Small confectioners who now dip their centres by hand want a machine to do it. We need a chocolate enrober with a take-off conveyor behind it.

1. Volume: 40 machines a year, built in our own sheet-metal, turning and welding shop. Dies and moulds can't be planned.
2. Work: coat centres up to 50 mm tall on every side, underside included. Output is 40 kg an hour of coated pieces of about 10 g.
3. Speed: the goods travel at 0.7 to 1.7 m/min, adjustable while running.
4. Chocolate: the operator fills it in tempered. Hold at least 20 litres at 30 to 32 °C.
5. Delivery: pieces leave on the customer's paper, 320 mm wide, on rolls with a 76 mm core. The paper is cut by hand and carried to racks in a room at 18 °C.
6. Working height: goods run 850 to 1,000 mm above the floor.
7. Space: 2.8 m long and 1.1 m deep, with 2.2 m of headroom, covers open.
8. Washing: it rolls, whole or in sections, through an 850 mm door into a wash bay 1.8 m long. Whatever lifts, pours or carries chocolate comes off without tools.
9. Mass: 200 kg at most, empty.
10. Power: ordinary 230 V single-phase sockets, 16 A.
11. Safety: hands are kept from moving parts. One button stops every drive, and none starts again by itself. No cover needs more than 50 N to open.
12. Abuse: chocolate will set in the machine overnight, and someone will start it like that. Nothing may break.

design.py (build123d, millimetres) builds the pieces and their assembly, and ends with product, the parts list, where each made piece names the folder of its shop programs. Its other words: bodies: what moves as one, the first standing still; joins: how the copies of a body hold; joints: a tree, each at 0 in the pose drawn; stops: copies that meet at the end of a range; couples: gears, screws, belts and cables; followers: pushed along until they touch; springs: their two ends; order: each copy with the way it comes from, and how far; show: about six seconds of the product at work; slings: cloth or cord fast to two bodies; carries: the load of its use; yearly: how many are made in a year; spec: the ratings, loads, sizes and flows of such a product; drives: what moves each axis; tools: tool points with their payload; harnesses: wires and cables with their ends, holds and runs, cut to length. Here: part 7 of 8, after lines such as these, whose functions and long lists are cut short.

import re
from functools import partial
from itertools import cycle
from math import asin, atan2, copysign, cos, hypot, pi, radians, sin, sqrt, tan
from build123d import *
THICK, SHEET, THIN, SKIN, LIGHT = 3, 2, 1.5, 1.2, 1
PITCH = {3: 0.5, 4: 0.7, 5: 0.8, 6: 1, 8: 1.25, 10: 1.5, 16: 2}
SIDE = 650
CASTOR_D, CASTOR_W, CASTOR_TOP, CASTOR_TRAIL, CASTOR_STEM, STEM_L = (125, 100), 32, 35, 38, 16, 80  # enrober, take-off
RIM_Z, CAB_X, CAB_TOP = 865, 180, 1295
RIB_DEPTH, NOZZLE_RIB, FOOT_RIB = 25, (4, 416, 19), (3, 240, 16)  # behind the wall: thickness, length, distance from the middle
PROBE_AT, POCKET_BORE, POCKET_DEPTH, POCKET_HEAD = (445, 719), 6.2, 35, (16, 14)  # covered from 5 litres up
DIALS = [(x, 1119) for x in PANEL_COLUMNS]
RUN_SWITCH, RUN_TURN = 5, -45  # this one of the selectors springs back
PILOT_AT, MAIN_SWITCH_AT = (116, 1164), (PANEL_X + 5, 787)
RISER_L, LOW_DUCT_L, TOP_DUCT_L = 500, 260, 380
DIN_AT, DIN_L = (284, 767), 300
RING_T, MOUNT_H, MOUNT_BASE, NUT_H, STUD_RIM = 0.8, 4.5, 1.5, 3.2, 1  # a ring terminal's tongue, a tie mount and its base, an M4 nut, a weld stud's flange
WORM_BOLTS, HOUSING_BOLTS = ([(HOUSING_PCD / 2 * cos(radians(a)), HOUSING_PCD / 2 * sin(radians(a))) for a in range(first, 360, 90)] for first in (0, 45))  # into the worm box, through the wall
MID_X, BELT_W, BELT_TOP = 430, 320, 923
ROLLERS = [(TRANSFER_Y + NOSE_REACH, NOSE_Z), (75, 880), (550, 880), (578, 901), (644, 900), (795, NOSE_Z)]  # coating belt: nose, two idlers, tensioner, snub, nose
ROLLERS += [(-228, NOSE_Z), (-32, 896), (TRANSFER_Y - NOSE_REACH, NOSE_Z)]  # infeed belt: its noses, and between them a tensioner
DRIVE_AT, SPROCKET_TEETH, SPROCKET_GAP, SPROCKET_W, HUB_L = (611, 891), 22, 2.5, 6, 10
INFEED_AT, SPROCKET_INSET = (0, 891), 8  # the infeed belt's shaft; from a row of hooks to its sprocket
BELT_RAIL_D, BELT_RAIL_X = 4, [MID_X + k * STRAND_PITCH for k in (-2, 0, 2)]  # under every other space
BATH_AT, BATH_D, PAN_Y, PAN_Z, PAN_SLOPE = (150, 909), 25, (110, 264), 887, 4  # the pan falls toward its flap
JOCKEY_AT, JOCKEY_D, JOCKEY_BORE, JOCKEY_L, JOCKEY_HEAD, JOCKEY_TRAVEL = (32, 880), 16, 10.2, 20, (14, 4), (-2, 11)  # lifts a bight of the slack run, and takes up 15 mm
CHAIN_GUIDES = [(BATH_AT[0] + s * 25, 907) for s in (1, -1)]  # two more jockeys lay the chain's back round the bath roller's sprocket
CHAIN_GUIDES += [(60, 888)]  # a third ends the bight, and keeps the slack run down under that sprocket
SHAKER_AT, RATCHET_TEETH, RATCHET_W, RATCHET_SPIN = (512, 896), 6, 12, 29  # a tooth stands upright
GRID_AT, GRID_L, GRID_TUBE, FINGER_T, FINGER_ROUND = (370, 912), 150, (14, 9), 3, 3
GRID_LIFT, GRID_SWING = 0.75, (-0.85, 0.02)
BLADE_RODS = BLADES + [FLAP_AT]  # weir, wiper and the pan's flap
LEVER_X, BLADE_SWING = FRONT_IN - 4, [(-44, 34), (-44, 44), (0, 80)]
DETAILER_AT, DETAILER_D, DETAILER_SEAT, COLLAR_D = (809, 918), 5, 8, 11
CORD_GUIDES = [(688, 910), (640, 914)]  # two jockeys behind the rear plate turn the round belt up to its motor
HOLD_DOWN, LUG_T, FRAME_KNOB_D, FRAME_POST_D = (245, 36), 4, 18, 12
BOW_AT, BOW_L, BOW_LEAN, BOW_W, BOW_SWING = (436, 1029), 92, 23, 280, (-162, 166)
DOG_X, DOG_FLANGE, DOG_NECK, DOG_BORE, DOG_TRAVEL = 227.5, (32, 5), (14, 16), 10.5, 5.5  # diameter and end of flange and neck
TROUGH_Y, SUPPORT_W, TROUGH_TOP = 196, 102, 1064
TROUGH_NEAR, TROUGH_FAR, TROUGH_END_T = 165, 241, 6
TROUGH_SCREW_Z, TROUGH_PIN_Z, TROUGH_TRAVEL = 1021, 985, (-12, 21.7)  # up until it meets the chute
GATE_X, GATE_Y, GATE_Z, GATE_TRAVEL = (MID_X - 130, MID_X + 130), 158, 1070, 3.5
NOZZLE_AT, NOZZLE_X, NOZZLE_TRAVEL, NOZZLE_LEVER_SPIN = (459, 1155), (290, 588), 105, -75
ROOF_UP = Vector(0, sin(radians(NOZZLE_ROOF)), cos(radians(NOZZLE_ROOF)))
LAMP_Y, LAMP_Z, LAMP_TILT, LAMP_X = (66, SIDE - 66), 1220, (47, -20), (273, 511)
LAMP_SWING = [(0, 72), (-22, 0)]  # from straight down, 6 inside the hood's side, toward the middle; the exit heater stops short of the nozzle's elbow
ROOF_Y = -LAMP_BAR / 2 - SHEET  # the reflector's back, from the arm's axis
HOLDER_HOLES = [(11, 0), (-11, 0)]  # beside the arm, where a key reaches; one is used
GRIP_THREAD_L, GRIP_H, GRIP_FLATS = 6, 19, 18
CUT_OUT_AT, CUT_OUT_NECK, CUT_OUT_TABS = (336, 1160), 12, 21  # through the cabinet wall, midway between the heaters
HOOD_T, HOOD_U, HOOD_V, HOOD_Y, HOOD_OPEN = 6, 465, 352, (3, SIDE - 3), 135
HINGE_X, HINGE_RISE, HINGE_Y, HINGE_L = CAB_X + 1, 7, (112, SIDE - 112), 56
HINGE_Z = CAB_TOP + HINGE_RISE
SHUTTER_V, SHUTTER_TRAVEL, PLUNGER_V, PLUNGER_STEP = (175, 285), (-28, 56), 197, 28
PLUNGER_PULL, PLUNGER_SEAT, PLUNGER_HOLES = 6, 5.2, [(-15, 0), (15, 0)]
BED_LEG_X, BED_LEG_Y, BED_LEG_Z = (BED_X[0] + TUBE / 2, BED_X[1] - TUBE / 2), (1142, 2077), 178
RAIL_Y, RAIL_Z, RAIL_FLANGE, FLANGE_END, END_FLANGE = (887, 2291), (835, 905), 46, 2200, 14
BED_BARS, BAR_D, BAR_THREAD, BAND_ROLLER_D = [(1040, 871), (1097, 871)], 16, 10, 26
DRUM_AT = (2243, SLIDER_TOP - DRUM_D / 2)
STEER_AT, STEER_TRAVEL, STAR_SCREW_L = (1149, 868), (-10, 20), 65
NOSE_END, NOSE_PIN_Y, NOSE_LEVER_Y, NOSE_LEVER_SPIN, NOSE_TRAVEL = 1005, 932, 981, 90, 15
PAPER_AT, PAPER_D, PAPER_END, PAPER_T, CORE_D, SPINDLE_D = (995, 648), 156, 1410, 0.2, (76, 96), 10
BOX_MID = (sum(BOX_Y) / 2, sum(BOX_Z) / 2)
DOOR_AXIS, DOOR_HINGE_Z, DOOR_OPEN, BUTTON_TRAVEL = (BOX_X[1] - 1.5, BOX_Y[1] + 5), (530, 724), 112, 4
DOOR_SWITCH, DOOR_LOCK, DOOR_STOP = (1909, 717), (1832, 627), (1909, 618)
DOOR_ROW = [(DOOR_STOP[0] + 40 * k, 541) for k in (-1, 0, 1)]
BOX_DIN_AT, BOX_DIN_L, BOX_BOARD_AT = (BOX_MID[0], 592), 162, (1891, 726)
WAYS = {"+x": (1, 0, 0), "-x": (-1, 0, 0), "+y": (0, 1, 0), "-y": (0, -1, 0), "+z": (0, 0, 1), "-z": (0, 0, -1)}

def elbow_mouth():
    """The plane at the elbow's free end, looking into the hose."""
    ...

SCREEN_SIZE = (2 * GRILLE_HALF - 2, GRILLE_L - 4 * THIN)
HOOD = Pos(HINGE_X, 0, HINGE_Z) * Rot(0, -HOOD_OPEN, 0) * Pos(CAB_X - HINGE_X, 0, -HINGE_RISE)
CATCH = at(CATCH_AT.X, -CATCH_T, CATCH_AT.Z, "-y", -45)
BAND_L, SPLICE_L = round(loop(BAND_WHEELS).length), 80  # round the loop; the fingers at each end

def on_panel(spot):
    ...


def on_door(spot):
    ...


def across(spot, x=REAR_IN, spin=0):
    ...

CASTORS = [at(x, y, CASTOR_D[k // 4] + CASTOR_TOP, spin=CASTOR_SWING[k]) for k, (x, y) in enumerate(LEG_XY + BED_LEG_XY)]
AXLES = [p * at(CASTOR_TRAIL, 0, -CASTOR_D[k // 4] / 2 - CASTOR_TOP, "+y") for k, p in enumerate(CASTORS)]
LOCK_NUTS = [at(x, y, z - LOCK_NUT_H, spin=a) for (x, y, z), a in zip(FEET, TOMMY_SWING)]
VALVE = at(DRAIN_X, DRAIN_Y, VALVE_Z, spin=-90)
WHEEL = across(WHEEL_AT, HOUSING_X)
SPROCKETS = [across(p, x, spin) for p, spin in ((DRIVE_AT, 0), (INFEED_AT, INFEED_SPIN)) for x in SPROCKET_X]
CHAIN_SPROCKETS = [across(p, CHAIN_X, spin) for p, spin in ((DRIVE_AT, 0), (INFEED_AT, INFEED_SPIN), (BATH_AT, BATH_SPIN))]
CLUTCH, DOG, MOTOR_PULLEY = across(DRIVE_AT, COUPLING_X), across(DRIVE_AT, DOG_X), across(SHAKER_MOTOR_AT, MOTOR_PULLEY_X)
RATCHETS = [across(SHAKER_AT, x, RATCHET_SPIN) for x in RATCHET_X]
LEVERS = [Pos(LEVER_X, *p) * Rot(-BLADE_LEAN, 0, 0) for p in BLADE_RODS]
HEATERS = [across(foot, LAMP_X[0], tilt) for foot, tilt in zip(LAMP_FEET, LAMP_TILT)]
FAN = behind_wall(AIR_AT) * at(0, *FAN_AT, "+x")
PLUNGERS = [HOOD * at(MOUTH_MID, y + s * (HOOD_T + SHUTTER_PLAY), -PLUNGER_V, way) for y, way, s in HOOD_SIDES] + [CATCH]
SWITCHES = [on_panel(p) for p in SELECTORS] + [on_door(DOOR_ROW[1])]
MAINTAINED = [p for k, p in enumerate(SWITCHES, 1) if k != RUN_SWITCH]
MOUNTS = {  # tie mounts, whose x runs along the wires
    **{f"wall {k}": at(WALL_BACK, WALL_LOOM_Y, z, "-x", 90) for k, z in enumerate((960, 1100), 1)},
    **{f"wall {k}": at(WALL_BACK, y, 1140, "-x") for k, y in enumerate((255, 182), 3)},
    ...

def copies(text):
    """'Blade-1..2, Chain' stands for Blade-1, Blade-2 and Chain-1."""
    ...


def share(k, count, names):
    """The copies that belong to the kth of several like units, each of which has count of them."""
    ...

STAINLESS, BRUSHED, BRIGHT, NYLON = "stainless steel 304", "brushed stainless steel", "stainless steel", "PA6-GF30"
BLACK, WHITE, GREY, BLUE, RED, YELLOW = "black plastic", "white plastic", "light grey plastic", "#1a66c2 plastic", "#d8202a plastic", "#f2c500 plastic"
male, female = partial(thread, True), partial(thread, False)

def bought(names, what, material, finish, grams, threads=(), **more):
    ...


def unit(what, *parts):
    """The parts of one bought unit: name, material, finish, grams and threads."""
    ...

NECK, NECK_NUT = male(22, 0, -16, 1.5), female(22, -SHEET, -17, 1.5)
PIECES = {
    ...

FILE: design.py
    **bought("Chain sprocket", "sprocket ISO 606 04, 18 teeth, bore 10", STAINLESS, BRIGHT, 45, female(4, 11, 5, spots=[(0, -7.3)], axis="y")),
    **bought("Detailer belt", "round drive belt 3 mm, endless, 930 long", "polyurethane rubber", "#3a3a3c rubber", 8, flexible=True),
    **bought("Drum lagging", "rubber roller sleeve 64 x 70, food grade", "NBR rubber", "white rubber", 250),
    **bought("Take-off belt", f"food-grade PU belt 320 x 1, open length {BAND_L + SPLICE_L}, ends punched for a hot finger splice {SPLICE_L} on the machine", "polyurethane", WHITE, 1050, flexible=True),

    # heat and electrics
    **bought("Heating mat", "self-adhesive silicone heating mat 230 V 500 W with Pt100 and thermal cut-out 60 C", "silicone", "red rubber", 540),
    **bought("Heater tube", "quartz infrared heater 230 V 200 W", "quartz glass", "white glass", 30),
    **bought("Heater screen", "woven wire mesh, aperture 1.6, wire 0.4, cut {:g} x {:g}".format(*SCREEN_SIZE), STAINLESS, BRIGHT, 22),
    **bought("Heater holder", "ceramic holder for a quartz tube 10", "ceramic steatite", "white ceramic", 28, female(3, ROOF_Y - THIN, ROOF_Y - THIN - 8, spots=HOLDER_HOLES, axis="y")),
    **bought("Heater cut-out", "bimetal thermal cut-out 60 C with air stem 8 x 60, M16 x 1.5, hand reset, 250 V 10 A", "bakelite", BLACK, 20, male(16, 0, -CUT_OUT_NECK, 1.5)),
    **bought("Hood switch", "magnetic safety switch, 2 reed contacts, 24 V 0.4 A, with leads", NYLON, RED, 15),
    "Hood magnet": {"bought": "MAGNET 12x5"},
    **bought("Tank probe", "Pt100 screw-in probe 6 x 39, M8", STAINLESS, BRIGHT, 30, male(8, -POCKET_HEAD[1], -6)),
    **bought("Air probe", "Pt100 air probe 6 x 40, M16 x 1.5, with M8 socket", STAINLESS, BRIGHT, 35, male(16, 0, -10, 1.5)),
    **unit("temperature controller 48 x 48, 230 V, two Pt100 inputs, limit contact", ("Controller", "PC", BLACK, 140), ("Controller display", "PC", "#a9afb9 plastic", 2), ("Controller clamp", "PC", WHITE, 8)),
    **unit("selector switch 22 mm, 2 positions, maintained", ("Selector head", NYLON, BLACK, 14, NECK), ("Selector handle", NYLON, BLACK, 6)),
    **unit("selector switch 22 mm, 2 positions, spring return", ("Run head", NYLON, BLACK, 14, NECK), ("Run handle", NYLON, BLACK, 6)),
    **unit("push button 22 mm", ("Start head", NYLON, BLACK, 14, NECK), ("Start button", "PC", WHITE, 4)),
    **unit("emergency stop 22 mm, latching", ("Stop head", NYLON, YELLOW, 18, NECK), ("Stop button", NYLON, RED, 22)),
    **unit("potentiometer 10 k in a 22 mm head", ("Speed head", NYLON, BLACK, 14, NECK), ("Speed knob", NYLON, BLACK, 7), ("Speed element", NYLON, GREY, 20, NECK_NUT)),
    **unit("potentiometer 10 k with dial", ("Dial body", "zinc", "zinc steel", 22, male(10, -SHEET, 5, 0.75)), ("Dial scale", "ABS", BLACK, 9, female(10, 0, 5, 0.75)), ("Dial knob", "ABS", BLACK, 9), ("Dial cap", "ABS", GREY, 0.4)),
    **unit("main switch 20 A, 2 poles, lockable", ("Main switch plate", NYLON, YELLOW, 22, NECK), ("Main switch knob", NYLON, RED, 20)),
    **unit("cam switch 20 A, 2 poles", ("Box switch plate", NYLON, GREY, 22, NECK), ("Box switch knob", NYLON, GREY, 10)),
    **bought("Contact block", "contact block with mounting nut, 2 contacts, 230 V 6 A", NYLON, GREY, 22, NECK_NUT),
    **bought("Switch body", "cam switch contact unit with mounting nut, 230 V 20 A", NYLON, GREY, 70, NECK_NUT),
    **bought("Plate rivet", "blind rivet 3 x 6, dome, stainless steel A2, grip 0.5 to 3", STAINLESS, BRIGHT, 0.5, set=True),
    **bought("Legend", "self-adhesive legend plate 26 x 17", "aluminium 5052-H32", "aluminium", 1),
    **bought("Pilot lamp", "pilot lamp 8 mm, 230 V", "PC", "#5a1a1e plastic", 3, male(8, 0, -12, 0.75)),
    **bought("Lamp nut", "panel nut M8 x 0.75", "brass C360", "brass", 1, female(8, 0, 2.5, 0.75)),
    **bought("Cabinet rail", f"DIN rail 35 x 7.5, {DIN_L} long", "galvanised steel DX51D", "zinc steel", 100),
    **bought("Box rail", f"DIN rail 35 x 7.5, {BOX_DIN_L} long", "galvanised steel DX51D", "zinc steel", 47),
    **bought("Power supply", "DIN rail power supply 230 V to 24 V 100 W, clip-on", "PC", GREY, 330),
    **bought("Solid state relay", "DIN rail solid state relay 230 V 10 A, clip-on", "PC", BLACK, 200),
    **bought("Contactor", "DIN rail contactor 20 A, 2 poles, coil 24 V, clip-on", "PC", GREY, 135),
    **bought("Drive contactor", "DIN rail contactor 20 A, 4 poles, coil 24 V, clip-on", "PC", GREY, 230),
    **bought("Fuse terminal", "DIN rail fuse terminal with fuse 5 x 20, 1 A slow, clip-on", "PA6", BLACK, 16),
    **bought("Breaker", "DIN rail circuit breaker C6, clip-on", "PC", WHITE, 115),
    **bought("Terminal row", "row of six DIN rail terminals 2.5 mm2, clip-on", "PA6", GREY, 55),
    **bought("Neutral terminals", "row of six bridged DIN rail terminals 2.5 mm2, clip-on", "PA6", BLUE, 60),
    **bought("Earth terminals", "row of six DIN rail earth terminals 2.5 mm2, clip-on, bonded through the rail", "PA6", "#8fbf2a plastic", 95),
    **{name: entry for duct, length in (("Riser", RISER_L), ("Lower", LOW_DUCT_L), ("Upper", TOP_DUCT_L)) for name, entry in
       unit(f"slotted wiring duct 25 x 80 with lid, {length} long", (f"{duct} duct", "PVC", GREY, round(0.28 * length)), (f"{duct} duct lid", "PVC", GREY, round(0.07 * length))).items()},
    **bought("Tie mount", "self-adhesive cable tie mount 19 x 19", "PA6", WHITE, 0.8),
    **bought("Loom saddle", "screw-on cable tie mount 18 x 10, hole 4.5", "PA6", WHITE, 0.5),
    **bought("Earth stud", "weld stud M4 x 12, ISO 13918 PT, stainless", STAINLESS, BRIGHT, 1.2, male(4, STUD_RIM, 12)),
    "Gland": {"bought": "GLAND M16", "finish": GREY},
    **bought("Lead gland", "cable gland M16 x 1.5 for 4 to 7", NYLON, GREY, 7, male(16, 0, -8, 1.5)),
    **bought("Gland nut", "lock nut M16 x 1.5, nickel-plated brass", "brass C360", "chrome", 3, female(16, 0, 3, 1.5)),
    **bought("Connector nut", "lock nut M20 x 1.5", NYLON, GREY, 2, female(20, 0, 5, 1.5)),
    **bought("Connector base", "screw-in connector base 3 + PE, 10 A, with locking clip and coding pin", NYLON, BLACK, 25, male(20, 0, -9, 1.5)),
    **bought("Heater plug", "angled connector hood 3 + PE, 10 A, coded A", NYLON, BLACK, 35),
    **bought("Link plug", "straight connector hood 3 + PE, 10 A, coded B", NYLON, GREY, 35),
    **bought("Mains socket", "panel socket CEE 7/3 with lid, 16 A", NYLON, BLUE, 60),
    **unit("mains plug CEE 7/7, 16 A", ("Mains plug", "PVC", BLACK, 65), ("Plug contacts", "brass C260", "chrome", 8)),

    # what it works on
    **unit("roll of enrobing paper 320, core 76", ("Paper core", "card", "#cfc8bd card", 500), ("Paper roll", "card", WHITE, 3400)),
    **bought("Paper web", "enrobing paper 320, unrolled", "card", WHITE, 30),
}
for paper in ("Paper core", "Paper roll", "Paper web"):
    PIECES[paper].update(prop=True, flexible=paper == "Paper web")


# ---------------------------------------------------------------- joins
def joined(how, *pairs):
    """Each of a pair's first copies with the second ones in turn."""
    return [[a, b, how] for these, those in pairs for a, b in zip(copies(these), cycle(copies(those)))]


def mounts(*places):
    return ", ".join(f"Tie mount-{k}" for k, name in enumerate(MOUNTS, 1) if name.split()[0] in places)


RAIL_BEDS = [share(k, len(BELT_RAIL_X), name) for name in ("Belt rail", "Short belt rail") for k in (1, 2)]

# Welds are TIG: sealed all round in the tank, the trough, the chain tray, the nozzle and the box, stitched on the ribs, blades, shelves and filter holders. The earth studs are stud welded, the heaters' screens spot welded.
# Set screws, the screws of motors and tie rods, shoulder screws, cover studs and the draw rod go in with food-grade thread locker, which is not listed as a join
JOINS = [
    *joined("weld",
            ("Stand leg-1..4", "Stand shelf"), ("Stand leg-1..2, Side rail-1..2", "End rail-1"), ("Stand leg-3..4, Side rail-1..2", "End rail-2"), ("Stand leg-1..4", "Side rail-1..2"),
            ("Bolt sleeve-1..2", "End rail-1"), ("Bolt sleeve-3..4", "End rail-2"), ("Bolt sleeve-5..6", "Box post"),
            ("Front lip", "Side rail-2"), ("Tommy pin-1..8", "Lock nut-1..8"), ("Leg plug-1..10", "Stand leg-1..4, Near leg-1..2, Far leg-1..2, Far leg-1..2"),
            ("Cabinet wall, Tank, Tank front, Front wall, Hood post-1", "Infeed wall"), ("Cabinet wall, Tank, Tank front, Front wall, Hood post-2", "Exit wall"),
            ("Nozzle rib-1..2, Foot rib-1..4, Foot cup-1..2, Heater nut-1..4, Chute nut-1..2", "Cabinet wall"), ("Coupling cover", "Cord guard"), ("Heater screen-1..2", "Heater grille-1..2"),
            ("Tank, Splash plate, Probe pocket, Plate standoff-1..5, Earth stud-1", "Cabinet wall"), ("Tank front, Drain nipple, Frame post, Pin bracket, Frame stop", "Tank"), ("Frame pin", "Pin bracket"), ("Front wall", "Tank front"), ("Catch plate", "Hood post-1"),
            ("Chute", "Chute plate"), ("Frame lug, Rear trough support", "Rear plate"), ("Trough support, Bow post, Chain tray", "Front plate"), ("Tray strap", "Infeed tray"),
            *[(rails, f"Tie rod-{2 * k + end}") for k, rails in enumerate(RAIL_BEDS) for end in (1, 2)], ("Tie rod-9..10", "Bath pan"), ("Tie rod-11..12", "Drip pan"),
            ("Blade-1..2, Pan flap, Lever rod-1..3", "Blade rod-1..3"), ("Grid finger-1..4, Grid arm", "Grid tube"), ("Grid finger-1..4, Grid arm", "Grid bar"), ("Bow", "Bow rod"),
            ("Trough end-1..2, Gate lug-1..2", "Trough wall"), ("Trough end-1..2", "Trough floor"), ("Trough pin-1, Trough tab", "Trough end-1..2"), ("Hose spigot", "Hose flange"),
            ("Nozzle end-1..2", "Nozzle face"), ("Nozzle end-1..2, Nozzle face, Nozzle elbow", "Nozzle back"), ("Nozzle end-1..2, Clamp disc", "Nozzle tube"),
            ("Heater strap-1..2", "Heater arm-1"), ("Heater strap-3..4", "Heater arm-2"), ("Filter holder-1..2", "Rear cover"),
            ("Cross tube-1, Rear paper bracket, Leg bush-1, Rest pin-1..2, Bed pad-1", "Near leg-1"), ("Cross tube-1, Front paper bracket, Leg bush-2, Rest pin-3..4, Bed pad-2", "Near leg-2"),
            ("Cross tube-2..3", "Far leg-1"), ("Cross tube-2..3", "Far leg-2"), ("Cross tube-1..2", "Bed shelf"), ("Cross tube-3, Box post", "Box arm"), ("Pad stud-1..2", "Bed pad-3..4"),
            ("Nose bar, Nose cheek-1..2", "Nose plate"), ("Nose slide-1..2, Cheek pin-1..2", "Nose cheek-1..2"), ("Tray arm-1..2", "Tray bar"), ("Arm end-1..2", "Tray arm-1..2"),
            ("Box bottom, Box top, Box hinge-1..2, Plate standoff-6..9", "Box shell"), ("Door hinge-1..2, Door frame", "Box door"), ("Earth stud-2..5", "Box bottom, Box door, Rear heater cap-1..2")),
    *joined("press",
            ("Panel nut-11..13, Base nut-1..2, Panel nut-1..6, Tray nut", "Infeed wall"), ("Panel nut-14..16, Base nut-3..4", "Exit wall"), ("Panel nut-7..10", "Control panel"),
            ("Plate nut-1..11", "Cabinet plate"), ("Plate nut-12..13", "Box plate"), ("Shutter insert-1..2", "Shutter-1"), ("Shutter insert-3..4", "Shutter-2"),
            ("Hinge nut-1..4, Sensor stud-1..2, Lead grommet-5..6", "Cabinet wall"), ("Scraper nut-1..2", "Detailer scraper"), ("Pad nut-1..4", "Rear rail"), ("Pad nut-5..8", "Front rail"), ("Base nut-5..6, Panel nut-17..20", "Box shell"),
            ("Post cap-1..4, Hood buffer-1..2", "Hood post-1..2"), ("Tube cap-1..2", "Box arm, Box post"), ("Tilt pin-1", "Heater foot"), ("Tilt pin-2..3", "Exit heater foot"),
            ("Bearing outer-1..2, Shaft seal", "Bearing housing"), ("Bearing inner-1..2, Wheel pin-1..2", "Wheel shaft"), ("Gate pin-1..2", "Trough end-1..2"), ("Nut pin", "Slide nut"),
            ("Hose cuff-1..2", "Hose spigot, Nozzle elbow"), *[(f"Lead grommet-{2 * k - 1}..{2 * k}", f"Heater cap-{k}") for k in (1, 2)],
            ("Motor seal-1..2", "Belt motor shaft, Shaker motor shaft"), ("Roller bush-19..20", "Grid tube"), ("Ratchet pin-1..2", "Ratchet-1..2"), ("Ratchet pin-1..2", "Shaker shaft"),
            ("Cross pin", "Drive shaft"), ("Dog pin-1..2", "Coupling dog"),
            ("Roller bush-13, Roller bush-17, Roller bush-4, Roller bush-8", "Take-up plate-1..4"),
            ("Shaft bush-5..8, Roller bush-10..12, Roller bush-14..16, Roller bush-18, Detailer bush-1, Tray pin-1", "Rear plate"),
            ("Shaft bush-1..4, Roller bush-1..3, Roller bush-5..7, Roller bush-9, Detailer bush-2, Tray pin-2", "Front plate"),
            ("Drum hub-1..2", "Drum core"), ("Drum pin-1..2", "Drum hub-1..2"), ("Drum pin-1..2", "Drum shaft"), ("Roller end-1..6", "Band roller-1..3")),
    *joined("glue",
            ("Insulation", "Floor"), ("Heating mat", "Tank"), ("Legend-1..12", f"Selector head-1..{RUN_SWITCH - 1}, Run head, Selector head-{RUN_SWITCH}..9, Start head, Speed head"),
            ("Hood strip, Hood front, Hood infeed side, Hood exit side", "Hood top"), ("Hood infeed side, Hood exit side", "Hood front"), ("Drum lagging", "Drum core"), ("Box seal", "Door frame"),
            ("Hose cuff-1..2", "Air hose"), ("Hood magnet", "Hood exit side"), ("Front insulation", "Tank front"),
            (mounts("wall", "roof"), "Cabinet wall"), (mounts("end"), "Exit wall"), (mounts("panel", "gearbox"), "Infeed wall, Wheel motor"), (mounts("mat", "probe"), "Cabinet plate"),
            (mounts("plate"), "Box plate"), (mounts("side"), "Box shell"), (mounts("door"), "Box door")),
    *joined("stake", *[(share(k, 2, "Plate rivet"), sheet) for k, stack in enumerate((("Badge", "Front wall"), ("Rating plate-1", "Infeed wall"), ("Rating plate-2", "Front rail")), 1) for sheet in stack]),
    *joined("snap", ("Riser duct lid, Lower duct lid, Upper duct lid", "Riser duct, Lower duct, Upper duct")),
    *joined("clamp",
            ("Hose clip-1..2", "Hose cuff-1..2"),
            ("Power supply-1, Solid state relay-1..2, Drive contactor, Contactor-1, Breaker-1..2, Terminal row-1, Neutral terminals, Earth terminals-1", "Cabinet rail"), ("Power supply-2, Contactor-2, Breaker-3, Fuse terminal, Terminal row-2, Earth terminals-2", "Box rail"),
            ("Connector base-1..3", "Heater plug-1..2, Link plug")),
    *joined("rests", ("Tail tray, Tail tray, Tail tray", "Tray arm-1..2, Tray bar"), ("Paper web", "Take-off belt"), ("Paper weight", "Paper web"), ("Filter mat-1..2", "Filter holder-1..2")),
]

# ---------------------------------------------------------------- joints; each moves the body of its own name
BODIES, JOINTS = {"frame": []}, []
STAR_TURN = -360 * STEER_TRAVEL[0] / PITCH[8]


def joint(name, kind, moved, where, axis, travel=None, on="frame", held=None, **more):
    BODIES[name] = copies(moved)
    JOINTS.append({"name": name, "type": kind, "on": on, "moves": name, "at": list(where), "axis": list(WAYS.get(axis, axis)),
                   **({"range": list(travel)} if travel else {}), **({"holds_by": held if held == "hand" else copies(held)} if held else {}), **more})


def shaft(name, moved, spot, axis="-x", **more):
    """A hinge across the belts; about -x its top runs with the goods."""
    joint(name, "hinge", moved, (MID_X, *spot), axis, **more)


def way_of(place, local=(0, 0, 1)):
    return tuple((place * Pos(*local)).position - place.position)


def castor(k, *parts):
    """Castors 1 to 4 carry the enrober, 5 to 8 the take-off."""
    return ", ".join(f"Castor {part}-{k}" if k <= 4 else f"Small castor {part}-{k - 4}" for part in parts)


def on_axis(name, kind, moved, place, travel=None, **more):
    joint(name, kind, moved, place.position, way_of(place), travel, **more)


on_axis("wheel", "hinge", "Wheel motor hub, Wheel shaft, Wheel key, Bearing inner-1..2, Bearing spacer, Hub washer, Hub lock nut, Wheel pin-1..2, Lifting wheel, Wheel screw", WHEEL)
shaft("wire belt", "Belt motor shaft, Motor seal-1, Clutch hub, Clutch lining-1..2, Clutch cup, Clutch washer, Clutch spring, Hub lock nut-2, Coupling screw-1, Cross pin-1, Dog spring-1, Spring collar, Hub screw-2, "
      "Drive shaft, Belt sprocket-1..6, Sprocket screw-1..6, Chain sprocket-1, Sprocket screw-13", DRIVE_AT)
shaft("infeed belt", "Infeed shaft, Belt sprocket-7..12, Sprocket screw-7..12, Chain sprocket-2, Sprocket screw-14", INFEED_AT)
for k, spot in enumerate((JOCKEY_AT, *CHAIN_GUIDES, *CORD_GUIDES), 1):
    shaft(f"jockey {k}", f"Jockey roller-{k}", spot)
shaft("bath roller", "Bath roller, Bath sprocket, Sprocket screw-15", BATH_AT)
for k, spot in enumerate(ROLLERS, 1):
    shaft(f"belt roller {k}", f"Belt roller-{k}", spot)
on_axis("dog 1", "slide", "Coupling dog, Dog pin-1..2", DOG, (0, DOG_TRAVEL), on="wire belt")
shaft("shaker", "Shaker shaft, Ratchet-1..2, Ratchet pin-1..2, Shaker pulley, Hub screw-1", SHAKER_AT, "+x")
on_axis("motor pulley", "hinge", "Shaker motor shaft, Motor seal-2, Motor pulley, Hub screw-3", MOTOR_PULLEY)
shaft("grid", "Grid tube, Roller bush-19..20, Grid finger-1..4, Grid arm, Grid bar, Stroke screw, Stroke nut", GRID_AT, "+x", travel=GRID_SWING)
shaft("detailer", "Detailer, Detailer pulley, Detailer collar, Detailer screw-1..2", DETAILER_AT, "+x")
for k, (name, blade) in enumerate((("weir", "Blade-1"), ("wiper", "Blade-2"), ("pan flap", "Pan flap")), 1):
    shaft(name, f"{blade}, " + share(k, 1, "Blade rod, Lever rod, Ball knob, Friction spring, Friction nut"), BLADE_RODS[k - 1], "+x", travel=BLADE_SWING[k - 1], held=share(k, 1, "Friction spring, Friction washer"))
shaft("bow", "Bow rod, Bow, Bow lever", BOW_AT, "+x", travel=BOW_SWING, held="Bow lever, Bow post")
joint("trough", "slide", "Trough end-1..2, Trough wall, Trough floor, Trough tab, Trough pin-1..2, Gate pin-1..2, Trough knob-1..2, Gate lug-1..2", (MID_X, TROUGH_Y, TROUGH_PIN_Z), "+z", TROUGH_TRAVEL,
      held="Trough knob-2, Trough support")
joint("gate", "slide", "Gate, Gate spring-1..2", (MID_X, TROUGH_NEAR, GATE_Z), "+z", (-GATE_TRAVEL, 0), "trough")
for k, x in enumerate(GATE_X, 1):
    joint(f"gate screw {k}", "screw", f"Gate screw-{k}", (x, GATE_Y, GATE_Z), "+z", (-360 * GATE_TRAVEL / PITCH[4], 0), "trough", pitch=PITCH[4])
joint("blower", "hinge", "Blower wheel", FAN.position, way_of(FAN, WAYS["-z"]))
joint("nozzle", "slide", "Nozzle face, Nozzle back, Nozzle end-1..2, Nozzle elbow, Hose cuff-2, Hose clip-2, Clamp disc, Nozzle tube, Slide nut, Slot blind, Nut pin, Draw rod, Nozzle lever", (CAB_X, *NOZZLE_AT), "+z", (-NOZZLE_TRAVEL, 0),
      held="Clamp disc, Cabinet wall")
for k, place in enumerate(HEATERS, 1):
    moved = [share(k, 1, "Heater arm, Tilt screw, Tilt spring, Reflector, Heater tube, Heater cap, Rear heater cap, Cord grip, Heater grille, Heater screen"), f"Gland nut-{k + 6}", share(k, 2, "Heater strap, Heater holder, Holder screw, Lead grommet"),
             share(k, 8, "Strap screw"), share(k + 1, 4, "Holder screw"), f"Earth stud-{k + 3}, Earth nut-{k + 3}, Earth nut-{k + 8}"]
    on_axis(f"heater {k}", "hinge", ", ".join(moved), place, [end - LAMP_TILT[k - 1] for end in LAMP_SWING[k - 1]], held=share(k, 1, "Tilt spring, Tilt washer"))
on_axis("hood catch", "slide", "Plunger knob-3", CATCH, (0, PLUNGER_PULL), held="Plunger body-3, Plunger knob-3")
joint("hood", "hinge", "Hood top, Hood strip, Hood front, Hood infeed side, Hood exit side, Hood magnet, Shutter guide-1..4, Guide screw-1..7, Hood leaf-1..2, Hood screw-1..4, Hood nut-1..4, Hood handle, Handle screw-1..2",
      (HINGE_X, SIDE / 2, HINGE_Z), "+y", (0, HOOD_OPEN), after={"hood catch": PLUNGER_PULL}, held="Plunger knob-3, Hood infeed side")
for k, place in enumerate(PLUNGERS[:2], 1):
    joint(f"shutter {k}", "slide", f"Shutter-{k}, Plunger body-{k}, " + share(k, 2, "Shutter insert, Plunger screw"), place.position, way_of(HOOD, WAYS["-z"]), SHUTTER_TRAVEL, "hood",
          after={f"shutter catch {k}": PLUNGER_PULL}, held=f"Plunger knob-{k}, Hood {'infeed' if k == 1 else 'exit'} side")
    on_axis(f"shutter catch {k}", "slide", f"Plunger knob-{k}", place, (0, PLUNGER_PULL), on=f"shutter {k}", held=f"Plunger body-{k}, Plunger knob-{k}")
joint("drain", "hinge", "Valve lever", VALVE.position, way_of(VALVE, WAYS["+x"]), (-90, 0), held="Valve body, Valve lever")

shaft("take-off", "Take-off motor hub, Drum shaft, Drum core, Drum hub-1..2, Drum pin-1..2, Drum lagging, End washer, Lock washer, End screw", DRUM_AT)
joint("steering", "slide", "Steering axle", (MID_X, *STEER_AT), "+z", STEER_TRAVEL, after={f"star screw {k}": STAR_TURN for k in (1, 2)}, held="Star screw-2, Front rail")
for k, x in enumerate(BED_LEG_X, 1):
    joint(f"star screw {k}", "screw", share(k, 1, "Star screw, Stop nut"), (x, STEER_AT[0], RAIL_Z[1]), "+z", (0, STAR_TURN), "steering", pitch=PITCH[8])
for k, spot in enumerate((*BED_BARS, STEER_AT), 1):
    shaft(f"band roller {k}", f"Band roller-{k}, Roller end-{k}, Roller end-{k + 3}", spot, on="steering" if spot == STEER_AT else "frame")
joint("nose", "slide", "Nose plate, Nose bar, Nose cheek-1..2, Cheek pin-1..2, Nose slide-1..2, Nose grip-1..2, Nose lever-1..2", (MID_X, NOSE_PIN_Y, RAIL_Z[1]), "+y", (0, NOSE_TRAVEL), held="Nose lever-2, Front rail")
shaft("paper", "Paper spindle, Paper cone-1..2, Cone screw-1..2, Paper core, Paper roll", PAPER_AT, lifts_off=True)
joint("box door", "hinge", "Box door, Door frame, Box seal, Door hinge-1..2, Lock housing, Door nut, Box switch plate, Switch body-2, Stop head, Start head, Speed head, Speed element, Selector head-9, Legend-10..12, Contact block-10..12, "
      "Earth stud-3, Earth nut-3, Earth nut-8, " + mounts("door"), (*DOOR_AXIS, BOX_MID[1]), "+z", (0, DOOR_OPEN), after={"door lock": 90}, lifts_off=True)
on_axis("door lock", "hinge", "Lock insert, Lock tongue, Tongue screw", on_door(DOOR_LOCK), (0, 90), on="box door", held="Lock housing, Lock insert")

for k, place in enumerate(MAINTAINED, 1):
    on_axis(f"selector {k}", "hinge", f"Selector handle-{k}", place, (-90, 0), on="box door" if k == len(MAINTAINED) else "frame", held=f"Selector head-{k}, Selector handle-{k}")
on_axis("run switch", "hinge", "Run handle", SWITCHES[RUN_SWITCH - 1], (RUN_TURN, 0), held="Run head, Run handle")
for k, spot in enumerate(DIALS, 1):
    on_axis(f"dial {k}", "hinge", f"Dial knob-{k}, Dial cap-{k}", on_panel(spot), (-150, 150), held=f"Dial body-{k}, Dial knob-{k}")
on_axis("main switch", "hinge", "Main switch knob", on_panel(MAIN_SWITCH_AT), (-90, 0), held="Main switch plate, Main switch knob")
on_axis("box switch", "hinge", "Box switch knob", on_door(DOOR_SWITCH), (-90, 0), on="box door", held="Box switch plate, Box switch knob")
on_axis("speed knob", "hinge", "Speed knob", on_door(DOOR_ROW[2]), (-150, 150), on="box door", held="Speed head, Speed knob")
on_axis("start", "slide", "Start button", on_door(DOOR_ROW[0]), (-BUTTON_TRAVEL, 0), on="box door", held="Start head, Start button")
on_axis("emergency stop", "slide", "Stop button", on_door(DOOR_STOP), (-BUTTON_TRAVEL, 0), on="box door", held="Stop head, Stop button")
for k, (head, axle) in enumerate(zip(CASTORS, AXLES), 1):
    on_axis(f"swivel {k}", "hinge", castor(k, "fork"), head)
    on_axis(f"castor {k}", "hinge", castor(k, "wheel", "tyre"), axle, on=f"swivel {k}")

RANGES = {j["name"]: j.get("range") for j in JOINTS}


def stops(name, low, high=None):
    return [{"joint": name, "at": end, "between": copies(pair)} for end, pair in zip(RANGES[name], (low, high or low))]


def belted(follows, drive, wheels, belt, crossed=False):
    return {"follows": follows, "drive": drive, "between": copies(wheels), "belt": copies(belt)[0], "crossed": crossed}


STOPS = [
    *stops("hood", "Hood top, Hood buffer-1", "Hood infeed side, Cabinet wall"), *stops("shutter 1", "Shutter-1, Shutter guide-1"), *stops("shutter 2", "Shutter-2, Shutter guide-4"),
    *stops("nozzle", "Slide nut, Cabinet wall"), *stops("trough", "Trough pin-2, Trough support", "Trough end-1, Chute"), *stops("nose", "Nose lever-2, Front rail"), *stops("steering", "Steering axle, Slider bed"),
    *stops("heater 1", "Heater arm-1, Tilt pin-1"), *stops("heater 2", "Heater arm-2, Tilt pin-3", "Heater arm-2, Tilt pin-2"), *stops("dog 1", "Coupling dog-1, Cross pin-1"),
    *stops("pan flap", "Pan flap, Bath pan", "Ball knob-3, Front plate"),
    *stops("star screw 1", "Star screw-1, Rear rail", "Stop nut-1, Steering axle"), *stops("star screw 2", "Star screw-2, Front rail", "Stop nut-2, Steering axle"),
]

COUPLES = [
    *[belted(f"belt roller {k}", "wire belt", f"Belt roller-{k}, Belt sprocket-{k}", "Wire belt", k in (4, 5)) for k in range(1, 7)],
    belted("infeed belt", "wire belt", "Chain sprocket-2, Chain sprocket-1", "Chain"), belted("bath roller", "wire belt", "Bath sprocket, Chain sprocket-1", "Chain", True),
    *[belted(f"belt roller {k}", "infeed belt", f"Belt roller-{k}, Belt sprocket-{n}", "Infeed belt", k == 8) for k in (7, 8, 9) for n in (k, k + 3)],
    *[belted(f"jockey {k}", "wire belt", f"Jockey roller-{k}, Chain sprocket-1", "Chain", k == 1) for k in range(1, 5)],
    belted("motor pulley", "shaker", "Motor pulley, Shaker pulley", "Detailer belt"), belted("detailer", "shaker", "Detailer pulley, Shaker pulley", "Detailer belt"),
    *[belted(f"jockey {k}", "shaker", f"Jockey roller-{k}, Shaker pulley", "Detailer belt", True) for k in (5, 6)],
    *[belted(f"band roller {k}", "take-off", f"Band roller-{k}, Drum lagging", "Take-off belt", k == 3) for k in (1, 2, 3)],
]


# ---------------------------------------------------------------- order of assembly
def put(text, way=None, travel=30, **more):
    """A step; way is where the pieces come from, or a list of moves from their place outward."""
    step = {"put": [text] if text.startswith("@") else copies(text), **more}
    if isinstance(way, list):
        return {**step, "path": [list(move) for move in way]}
    return {**step, "from": list(WAYS.get(way, way)), "travel": travel} if way else step


def pair(rear, front, travel=30):
    return [put(rear, "-x", travel), put(front, "+x", travel)]


def group(name, steps, way, travel=30, **more):
    return [{"group": name, "steps": steps}, put("@" + name, way, travel, **more)]


def castor_steps(first, last):
    return [step for k in range(first, last + 1) for step in group(f"castor {k}", [
        put(castor(k, "head", "fork", "wheel", "tyre")), put(f"Lock nut-{k}", "+z", STEM_L), put(f"Tommy pin-{k}", way_of(LOCK_NUTS[k - 1], WAYS["+x"]))], "-z", 80)]


def heater_steps(k):
    rear, front = 2 * k - 1, 2 * k
    foot, pins = (("Heater foot", "Tilt pin-1"), ("Exit heater foot", "Tilt pin-2..3"))[k - 1]
    up, down = (way_of(HEATERS[k - 1], WAYS[way]) for way in ("+y", "-y"))
    earth = [put(copy, down) for copy in (f"Earth stud-{k + 3}", f"Earth nut-{k + 3}", f"Earth nut-{k + 8}")]
    return [*group(f"heater {k}", [
        put(f"Reflector-{k}"), *group(f"heater tube {k}", [put(f"Heater tube-{k}"), *pair(f"Heater holder-{rear}", f"Heater holder-{front}")], down, 100), put(share(k, 2, "Holder screw"), up),
        *group(f"rear cap {k}", [put(f"Rear heater cap-{k}"), earth[0], put(f"Cord grip-{k}", "-x"), put(f"Gland nut-{k + 6}", [(GRIP_THREAD_L, 0, 0), (0, 0, -30), (40, 0, 0)]), *earth[1:]], "-x", 40),
        *group(f"front cap {k}", [put(f"Heater cap-{k}"), put(share(k, 2, "Lead grommet"), "+x")], "+x", 40),
        *group(f"heater arm {k}", [put(f"Heater arm-{k}"), put(share(k, 2, "Heater strap"), down)], up), put(share(k, 8, "Strap screw"), up),
        *group(f"heater foot {k}", [put(foot), put(pins, "+x")], "-x"), *[put(f"Tilt {part}-{k}", "-x") for part in ("washer", "spring", "screw")],
        *group(f"grille {k}", [put(f"Heater grille-{k}"), put(f"Heater screen-{k}", up)], down), *pair(share(rear + 2, 2, "Holder screw"), share(front + 2, 2, "Holder screw"))], "+x", 500),
        put(share(k, 2, "Heater knob"), "+x")]


def grubs(*names):
    return put(", ".join(names), "+z", 20)


HOOD_UP, HOOD_DOWN, HOOD_OUT, HOOD_IN = (way_of(HOOD, WAYS[way]) for way in ("+z", "-z", "+x", "-x"))
STAND_STEPS = [
    put("Stand shelf"), put("Stand leg-1..4", "+z", 80), put("Leg plug-1..4", "-z"), put("End rail-1..2", "+z", 60), put("Side rail-1..2", "+z", 60), put("Front lip", "+x"),
    put("Bolt sleeve-1..4", "+z", 50), *castor_steps(1, 4),
    put("Floor", "+z", 50), put("Insulation", "+z", 50)]
HOUSING_STEPS = [
    *group("housing", [
        put("Cabinet wall"), put("Chute nut-1..2, Heater nut-1..4, Foot cup-1..2, Plate standoff-1..5, Earth stud-1, Probe pocket", "-x", 260), put("Sensor stud-1..2", "+x", 60), put("Hinge nut-1..4", "-z"),
        put("Nozzle rib-1..2, Foot rib-1..4", "-x", 200),
        *group("tank", [put("Tank"), put("Tank front", "+x"), put("Drain nipple", "-z"), put("Frame post, Pin bracket, Frame stop", "+z"), put("Frame pin", "+x")], "+x", 80),
        *group("infeed wall", [put("Infeed wall"), put("Panel nut-11..13", "+x"), put("Base nut-1..2", "+z"), put("Panel nut-1..6, Tray nut", "+y", 60)], "-y", 80),
        *group("exit wall", [put("Exit wall"), put("Panel nut-14..16", "+x"), put("Base nut-3..4", "+z")], "+y", 80),
        put("Front wall", "+x", 60), put("Splash plate", "+z", 450), put("Hood post-1..2", "-x"), put("Catch plate", "-y"),
        put("Post cap-1..2", "-z"), put("Post cap-3..4", "+z"), put("Hood buffer-1..2", "+x"), put("Lead grommet-5..6", "-x"), put("Heating mat", "-z", 130), put("Front insulation", "-z", 260)], "+z", 120),
    put("Base bolt-1..4", "-z", 70), put("Valve body, Valve lever", [(0, 0, -60), (150, 0, 0)]), put("Badge", "+x", 70), put("Plate rivet-1..2", "+x"), put("Rating plate-1", "-y"), put("Plate rivet-3..4", "-y")]
DRIVE_STEPS = [
    *group("wheel bearing", [put("Bearing housing"), put("Bearing outer-1, Bearing inner-1", "-x"),
                             *[put(text, "+x", 70) for text in ("Circlip-2", "Bearing spacer", "Bearing outer-2, Bearing inner-2", "Circlip-1", "Shaft seal")]], "-x", 220),
    put("Housing screw-1..4", "+x"), *group("wheel shaft", [put("Wheel shaft"), put("Wheel pin-1..2", "+x")], "+x", 620), put("Wheel key", [(0, 0, 10), (-150, 0, 0)]),
    put("Wheel motor, Wheel motor hub", "-x", 160), put("Hub washer", "-x", 90), put("Hub lock nut", "-x", 90),
    *[put(f"Gearbox bolt-{k}", [(20, 0, 0), (0, copysign(150, y), 0), (-180, 0, 0)]) for k, (y, _) in enumerate(WORM_BOLTS, 1)],
    put("Belt motor, Belt motor shaft", [(-30, 0, 0), (0, -45, 0), (-200, 0, 0)]), put("Shaker motor, Shaker motor shaft", [(-50, 0, 0), (0, -10, 0), (-200, 0, 0)]), put("Motor screw-1..8, Motor seal-1..2", "+x", 40),
    *group("clutch", [put("Clutch hub"), *[put(f"Clutch {part}", "+x") for part in ("lining-1", "cup", "lining-2", "washer", "spring")], put("Hub lock nut-2", "+x")], "+x", 40), put("Motor pulley", "+x", 40),
    grubs("Coupling screw", "Hub screw-3"),
    put("Tank probe", "-x", 260), put("Air probe, Accessory peg, Connector base-1..2", "+x"), put("Gland nut-5", [(-40, 0, 0), (0, -40, 0), (-180, 0, 0)]), put("Housing screw-5, Connector nut-1..2", "-x", 220), put("Peg sleeve", "+x", 100), put("Sleeve screw", "+z"),
    put("Blower, Blower wheel", "-x", 220), *group("hose flange", [put("Hose flange"), put("Hose spigot", "+x")], "+x"), put("Blower screw-1..4", "+x", 40),
    put("Lifting wheel", [(180, 0, 0), (0, 0, 620)]), put("Wheel screw", "+x")]
PANEL_STEPS = [
    *group("cabinet plate", [
        put("Cabinet plate"), put("Plate nut-1..11", "+x"),
        put("Cabinet rail", "-x"), put("Rail screw-1..2", "-x"), put("Power supply-1, Solid state relay-1..2, Drive contactor, Contactor-1, Breaker-1..2, Terminal row-1, Neutral terminals, Earth terminals-1", "-y", 300),
        put("Riser duct", "-x", 110), put("Lower duct, Upper duct", "-x", 110), put("Rail screw-5..13", "-x", 110),
        put("Board spacer-1..5", "-x"), put(mounts("mat", "probe"), "-x"), put("Speed board-1", "-x", 110), put("Board screw-1..5", "-x")], "-x", 220),
    *[put(text, [(-RIB_DEPTH - 3, 0, 0), (0, -60, 0), (-200, 0, 0)]) for text in ("Hood switch", "Sensor nut-1..2")], put("Heater cut-out", "+x"), put("Gland nut-6", [(-25, 0, 0), (0, -40, 0), (-180, 0, 0)]),
    put("Earth nut-1", "-x"), put("Panel screw-13", "+x"), put("Loom saddle", "-x"), put("Earth nut-12", "-x"),
    *[put(mounts(place), way, 15) for place, way in (("wall", [(-15, 0, 0), (0, 0, 30), (-180, 0, 0)]), ("roof", "-z"), ("end", [(0, -60, 0), (-120, 0, 0)]), ("panel", [(0, 60, 0), (-120, 0, 0)]),
                                                        ("gearbox", [(0, 5, 0), (-120, 0, 0)]))],
    put("Plate screw-1..5", "-x", 220), put("Gland-1, Lead gland-1, Connector base-4", "+y"), put("Gland nut-1..2, Connector nut-4", [(0, -15, 0), (-140, -50, 0)]),
    *group("control panel", [
        put("Control panel"), put("Panel nut-7..10", "+y"), put("Earth screw-1..4, Pilot lamp", "-y"), put("Lamp nut", "+y"),
        *[put(f"Selector head-{k}, Selector handle-{k}", "-y", 50) for k in range(1, len(MAINTAINED))], put("Run head, Run handle", "-y", 50), put("Legend-1..9", "-y"),
        *[put(text.format(k), "-y", 120) for k in (1, 2) for text in ["Controller-{0}, Controller display-{0}"]], put("Main switch plate, Main switch knob", "-y", 50),
        put("Contact block-1..9, Switch body-1, Controller clamp-1..2, Dial body-1..2", "+y", 100), put("Dial scale-1..2", "-y", 50),
        *[put(f"Dial knob-{k}, Dial cap-{k}", "-y", 50) for k in (1, 2)]], "-y", 100),
    put("Panel screw-1..6", "-y", 50), put("Earth nut-6", "-x"), put("Earth nut-11", "+y", 60), put("Riser duct lid", "-x", 120), put("Lower duct lid, Upper duct lid", "-x", 120)]
BELT_FRAME_STEPS = [
    put("Rear plate"), put("Frame lug", "-x"), put("Rear trough support", "+z"), put("Detailer bush-1, Tray pin-1, Take-up plate-1..2", "-x"), put("Take-up screw-1..4", "-x"),
    put("Shaft bush-5..8, Roller bush-10..18", "+x"),
    *[step for k, bed in enumerate(RAIL_BEDS, 1) for step in group(f"belt bed {k}", [
        put(copies(bed)[0]), put(share(k, 2, "Tie rod"), "-z"), *[put(rail, "+z") for rail in copies(bed)[1:]]], "+x", 350)],
    put("Tie screw-1..8", "-x"), put("Belt roller-1..9, Bath roller", "+x", 380),
    *[step for k, (blade, way) in enumerate((("Blade-1", "+z"), ("Blade-2", "+z"), ("Pan flap", "+y")), 1) for step in group(f"blade {k}", [
        put(f"Blade rod-{k}"), put(blade, way), put(f"Lever rod-{k}", way_of(LEVERS[0])), put(f"Ball knob-{k}", way_of(LEVERS[0])), put(f"Friction ring-{k}", "-x")], "+x", 380)],
    *[put(f"Friction {part}-1..3", "-x") for part in ("washer", "spring", "nut")],
    *[step for k, name in enumerate(("Drive shaft", "Infeed shaft"), 1) for step in group(name.lower(), [
        put(name), put(share(k, 6, "Belt sprocket"), "+x", 350), put(share(k, 6, "Sprocket screw"), way_of(CHAIN_SPROCKETS[k - 1], WAYS["+y"]), 20)], "+x", 430)],
    *group("shaker shaft", [put("Shaker shaft"), put("Ratchet-1..2", "+x", 350), put("Ratchet pin-1..2", way_of(RATCHETS[0], WAYS["+x"]))], "+x", 450),
    *group("grid", [put("Grid tube"), put("Grid finger-1..4, Grid arm", "+x", 350), put("Grid bar", "+x", 350), *pair("Roller bush-19", "Roller bush-20"), put("Tie rod-13", "+x", 350)], "+z", 60),
    *[step for k, name in enumerate(("Bath pan", "Drip pan"), len(RAIL_BEDS) + 1) for step in group(name.lower(), [put(name), put(share(k, 2, "Tie rod"), "-z")], "-z", 60)],
    put("Tie screw-9..13", "-x"),
    *group("front plate", [
        put("Front plate"), put("Trough support, Bow post", "+z", 60), put("Chain tray", "+x"), put("Detailer bush-2, Tray pin-2, Cover stud-1..2, Take-up plate-3..4", "+x"), put("Take-up screw-5..8", "+x"),
        put("Shaft bush-1..4, Roller bush-1..9", "-x"), put("Jockey roller-2..4", [(10, 0, 0), (0, 0, 60)]), put("Jockey pin-2..4", "+x", 50), put("Guide bolt-1..3", "+x", 50),
        *group("jockey", [put("Jockey roller-1"), put("Jockey pin-1", "+x"), put("Jockey bolt", "+x", 40)], [(0, 0, 8), (60, 0, 0)]), put("Jockey nut", "-x")], "+x", 70),
    put("Tie screw-14..26", "+x", 70), put("Stroke nut", "+z"), put("Stroke screw", "+z"), put("Detailer", "+x", 430), put("Detailer collar", "+x", 60),
    put("Detailer pulley, Shaker pulley, Spring collar", "-x", 50), grubs("Detailer screw-1..2", "Hub screw-2"), put("Hub screw-1", way_of(RATCHETS[0], WAYS["+y"]), 20),
    put("Dog spring", "-x", 40), *group("dog 1", [put("Coupling dog"), put("Dog pin-1..2", "-x")], "-x"), put("Cross pin", "-z", 20),
    *[put(text, "-x", 50) for text in ("Jockey roller-5..6", "Jockey pin-5..6", "Guide bolt-4..5")],
    put("Wire belt, Infeed belt", in_place="threaded"),
    *group("scraper", [put("Detailer scraper"), *pair("Scraper nut-1", "Scraper nut-2")], [(0, 7, -7), (0, 100, 0)]), *pair("Scraper screw", "Cover knob-3", 60),
    put("Guard pillar-1..2", "-x", 60), *group("drive guard", [put("Cord guard"), put("Coupling cover", "-x")], "-x", 60), put("Guard screw-1..2", "-x", 80),
    put("Chain sprocket-1", "+x", 50), put("Chain sprocket-2, Bath sprocket", [(20, 0, 0), (0, 0, 60)]), *[put(f"Sprocket screw-{len(SPROCKETS) + k}", way_of(place, WAYS["+y"]), 20) for k, place in enumerate(CHAIN_SPROCKETS, 1)],
    put("Chain", in_place="wound"), put("Front cover", "+x", 60), put("Cover knob-1..2", "+x")]
COATING_STEPS = [
    *group("belt frame", BELT_FRAME_STEPS, [(14, 0, 0), (0, 0, 10), (470, 0, 0)], turn={"at": [HOLD_DOWN[0] - FRAME_POST_D / 2, 0, DRIVE_AT[1]], "axis": [0, -1, 0], "angle": 0.4}),  # its front is lifted over the stop
    put("Frame screw", "+z"), put("Detailer belt", in_place="threaded"),  # it lies in its guard already, and is now stretched over the motor's pulley
    *group("infeed tray", [put("Infeed tray"), put("Tray strap", "+y")], "-y", 260), put("Tray knob", "-y", 260),
    *group("trough", [
        put("Trough floor"), *pair("Trough end-1", "Trough end-2"), put("Trough wall, Trough tab", "+z", 90), put("Gate lug-1..2", "-y"), *pair("Gate pin-1, Trough pin-1", "Gate pin-2"), put("Gate spring-1..2", "+z"), put("Gate", "+z", 90), put("Gate screw-1..2", "+z")], "+z", 110),
    put("Trough pin-2", "+x", 80), put("Trough knob-1", [(-11, 0, 0), (0, 0, 130)]), put("Trough knob-2", "+x", 80),
    *group("chute", [put("Chute plate"), put("Chute", "+x")], [(0, 0, 38), (0, 80, 0), (0, 0, 220)]), put("Chute screw-1..2", "+x"),
    *group("bow", [put("Bow rod"), put("Bow", way_of(across(BOW_AT, spin=-BOW_LEAN), WAYS["-y"]))], "+z", 400), put("Bow lever", "+x", 80),
    put("Rear bridge", "+z", 60), put("Front bridge", "+z", 110), *pair("Bridge knob-1", "Bridge knob-2"), put("Bridge screw-1..2", "+z"),
    *group("slide nut", [put("Slide nut"), put("Slot blind", "+x")], [(-RIB_DEPTH - 3, 0, 0), (0, 31, 0), (-200, 0, 0)]), put("Nut pin, Draw rod", "+x", 550),
    *group("nozzle", [
        put("Nozzle back"), put("Nozzle face", "-y"), *pair("Nozzle end-1", "Nozzle end-2"), put("Nozzle elbow", tuple(ROOF_UP)), put("Nozzle tube", "-x", 330), put("Clamp disc", "-x")], "+x", 550),
    put("Nozzle lever", "+x"), *[put(f"Hose {part}-{k}", way) for part in ("cuff", "clip") for k, way in ((1, "+x"), (2, tuple(elbow_mouth().z_dir)))], put("Air hose", in_place="threaded"),
    put("Heater plug-1..2", "+x"), *heater_steps(1), *heater_steps(2)]
HOOD_STEPS = [
    put("Cabinet leaf-1..2", "+z"), put("Hinge screw-1..4", "+z"),
    *group("hood", [
        put("Hood top"), put("Hood front, Hood strip", HOOD_DOWN), put("Hood infeed side", "-y"), put("Hood exit side", "+y"), put("Hood magnet", "+y"),
        *[put(text, way, 50) for k, way, two in ((1, "-y", "1..2"), (2, "+y", "3..4")) for text in (f"Shutter-{k}", f"Shutter insert-{two}, Shutter guide-{two}", f"Plunger body-{k}, Plunger knob-{k}", f"Plunger screw-{two}")],
        put("Guide screw-1..4", "+y"), put("Guide screw-5..7", "-y"),
        put("Hood leaf-1..2", HOOD_UP), put("Hood screw-1..4", HOOD_UP), put("Hood nut-1..4", HOOD_DOWN),
        put("Hood handle", HOOD_OUT), put("Handle screw-1..2", HOOD_IN)], "+z", 250),
    put("Hinge pin-1", "-y", 160), put("Hinge pin-2", "+y", 160), put("Plunger body-3, Plunger knob-3", "-y", 60), put("Plunger screw-5..6", "-y", 60),
    *group("rear cover", [put("Rear cover"), put("Filter holder-1..2", "-x")], "-x"), put("Panel screw-7..12", "-x"), put("Filter mat-1..2", "+z", 140)]
# The belt goes in as an open length, round nose, rollers and drum and over the steering roller, and is hot-spliced on the slider bed with the nose drawn in; it is renewed in the same way.
BED_STEPS = [
    put("Slider bed"), *[step for k in (1, 2, 3) for step in group(f"band roller {k}", [put(f"Band roller-{k}"), *pair(f"Roller end-{k}", f"Roller end-{k + 3}")], "-z", 70)],
    put("Bed bar-1..2, Bed tie-2, Steering axle", "+x", 450),
    *group("rear rail", [put("Rear rail"), put("Pad nut-1..4", [(0, 0, 5), (40, 0, 0)]), put("Drum bearing-1", "+x", 60), put("Drum screw-1..2", "+x", 60), put("Drum nut-1..2", "-x")], "-x", 60),
    put("Bed tie-1", "+x", 450), put("Bar screw-1..2, Bed screw-1..2", "-x"), put("Take-off motor, Take-off motor hub", "-x"), put("Bed screw-5..8", "+x", 450),
    *group("drum", [put("Drum core"), *pair("Drum hub-1", "Drum hub-2"), put("Drum shaft", "+x", 470), put("Drum pin-1..2", "+z", 50), put("Drum lagging", "-x", 450)], "+x", 500),
    *[put(text, "-x") for text in ("End washer", "Lock washer", "End screw")],
    *group("nose", [put("Nose plate"), put("Nose bar", "-y"), *pair("Nose cheek-1", "Nose cheek-2"), *pair("Nose slide-1, Cheek pin-1", "Nose slide-2, Cheek pin-2")], "+x", 450),
    *group("front rail", [put("Front rail"), put("Pad nut-5..8", [(0, 0, 5), (-40, 0, 0)]), put("Drum bearing-2, Rating plate-2", "+x"), put("Drum screw-3..4, Plate rivet-5..6", "+x"), put("Drum nut-3..4", "-x", 60)], "+x", 70),
    put("Bar screw-3..4, Bed screw-3..4", "+x"), put("Star screw-1..2, Nose grip-1..2, Nose lever-1..2", "+z", 80), put("Stop nut-1..2", "-z"), put("Take-off belt", in_place="threaded")]
BOX_STEPS = [
    put("Box shell"), put("Panel nut-17..20", [(0, 20, 0), (100, 0, 0)]), put("Base nut-5..6, Plate standoff-6..9", "+x", 150), *group("box bottom", [put("Box bottom"), put("Earth stud-2", "+z"), put("Earth nut-2", "+z")], "-z"), put("Box top", "+z"), put("Box hinge-1..2", "+y"),
    put(mounts("side"), [(0, -16, 0), (150, 0, 0)]),
    *group("box plate", [
        put("Box plate"), put("Plate nut-12..13", "-x"), put("Box rail", "+x"), put("Rail screw-3..4", "+x"), put("Power supply-2, Contactor-2, Breaker-3, Fuse terminal, Terminal row-2, Earth terminals-2", "-y", 160),
        put("Board spacer-6..10", "+x"), put(mounts("plate"), "+x"), put("Speed board-2", "+x", 100), put("Board screw-6..10", "+x")], "+x", 150),
    put("Plate screw-6..9", "+x", 150), put("Gland-2, Lead gland-2", "-z"), put("Gland nut-3..4", [(0, 0, 20), (70, 0, 0)]),
    put("Mains socket, Connector base-3", "-y", 40), put("Socket screw-1..4", "-y"), put("Connector nut-3", [(0, 20, 0), (100, 0, 0)]), put("Earth nut-7", [(0, 0, 25), (80, 0, 0)]),
    *group("box door", [
        put("Box door"), put("Door hinge-1..2", "+y"), put("Earth stud-3, Door frame", "-x"), put("Box seal, Earth nut-3, " + mounts("door"), "-x"), put("Lock housing, Lock insert", "+x", 40), put("Door nut", "-x"), put("Lock tongue", "-x"), put("Tongue screw", "-x"),
        *[put(text, "+x", 70) for text in ("Selector head-9, Selector handle-9", "Start head, Start button", "Speed head, Speed knob", "Stop head, Stop button", "Box switch plate, Box switch knob", "Legend-10..12")],
        put("Contact block-10..12, Speed element, Switch body-2, Earth nut-8", "-x")], [(0, 0, 16), (0, 4.1, 0), (80, 0, 0)])]
TAKE_OFF_STEPS = [
    put("Bed shelf"), put("Cross tube-1..2", "-z"), *pair("Near leg-1, Far leg-1", "Near leg-2, Far leg-2", 60), put("Cross tube-3", "+y", 60),
    put("Leg plug-5..8", "-z"), put("Leg plug-9..10, Bed pad-1..2", "+z", 50), put("Box arm", "+z", 450), put("Box post", "+z", 450), put("Bolt sleeve-5..6", "+x", 50), put("Tube cap-1", "-y"), put("Tube cap-2", "+z", 90),
    put("Rear paper bracket, Front paper bracket", "-y"), *pair("Leg bush-1, Rest pin-1..2", "Leg bush-2, Rest pin-3..4", 60), *castor_steps(5, 8),
    *[step for k in (1, 2) for step in group(f"pad {k}", [put(f"Bed pad-{k + 2}"), put(f"Pad stud-{k}", "-z"), put(f"Stud nut-{k}", "-z", 60)], "+z", 70)],
    *group("control box", BOX_STEPS, "+x", 250), put("Base bolt-5..6", "-x", 280), *group("bed", BED_STEPS, "+z", 50), put("Pad screw-1..8", "-z"),
    *group("paper", [put("Paper core, Paper roll"), *pair("Paper cone-1", "Paper cone-2", 40), put("Paper spindle", "+x", 400), grubs("Cone screw-1..2")], [(0, 0, 40), (0, -300, 0)]),
    *group("tray frame", [put("Tray bar"), put("Tray arm-1..2", "+y"), *pair("Arm end-1", "Arm end-2")], "-y", 400), *pair("Arm knob-1", "Arm knob-2", 50), put("Tail tray", "-y", 170),
    put("Paper web", in_place="threaded"), put("Paper weight", "+z", 50)]
ORDER = [*STAND_STEPS, *HOUSING_STEPS, *DRIVE_STEPS, *PANEL_STEPS, *COATING_STEPS, *HOOD_STEPS, *group("take-off", TAKE_OFF_STEPS, "+y", 300), put("Link plug", "-y"),
         *[put(f"Mains plug-{k}, Plug contacts-{k}", "+z") for k in (1, 2)]]


# ---------------------------------------------------------------- wiring
TAIL = {"ferrule": 5, "spade 6.3": 15, "ring M4": 11, "M8 3": 30}  # from an end to where its free length begins
CODING = dict(enumerate(2 * ["coding pin A, 230 V"] + 2 * ["coding pin B, 24 V"], 1))  # by connector base: the link plug enters no heater's socket
TRUNK_H = 30  # of a loom's middle over the floor of its duct
TAGS = dict(zip("G1 G2 V1 V2 K1 K3 K2 F1 F2 F3 F5 X1 X2 N1 PE1 PE2".split(),
                copies("Power supply-1..2, Solid state relay-1..2, Drive contactor, Contactor-1..2, Breaker-1..3, Fuse terminal, Terminal row-1..2, Neutral terminals, Earth terminals-1..2")))


def listed(vector, digits=1):
    return [round(c, digits) + 0.0 for c in vector]


def point(place, *local):
    return listed((place * Pos(*local)).position)


def wire_end(copy, by, place, local, out, row=None, **more):
    """An end of a harness, given in the coordinates of the piece that it serves."""
    ways = {key: listed(way_of(place, WAYS[way]), 4) for key, way in (("out", out), ("row", row)) if way}
    return {"on": copy, "by": by, "at": point(place, *local), **ways, **more}
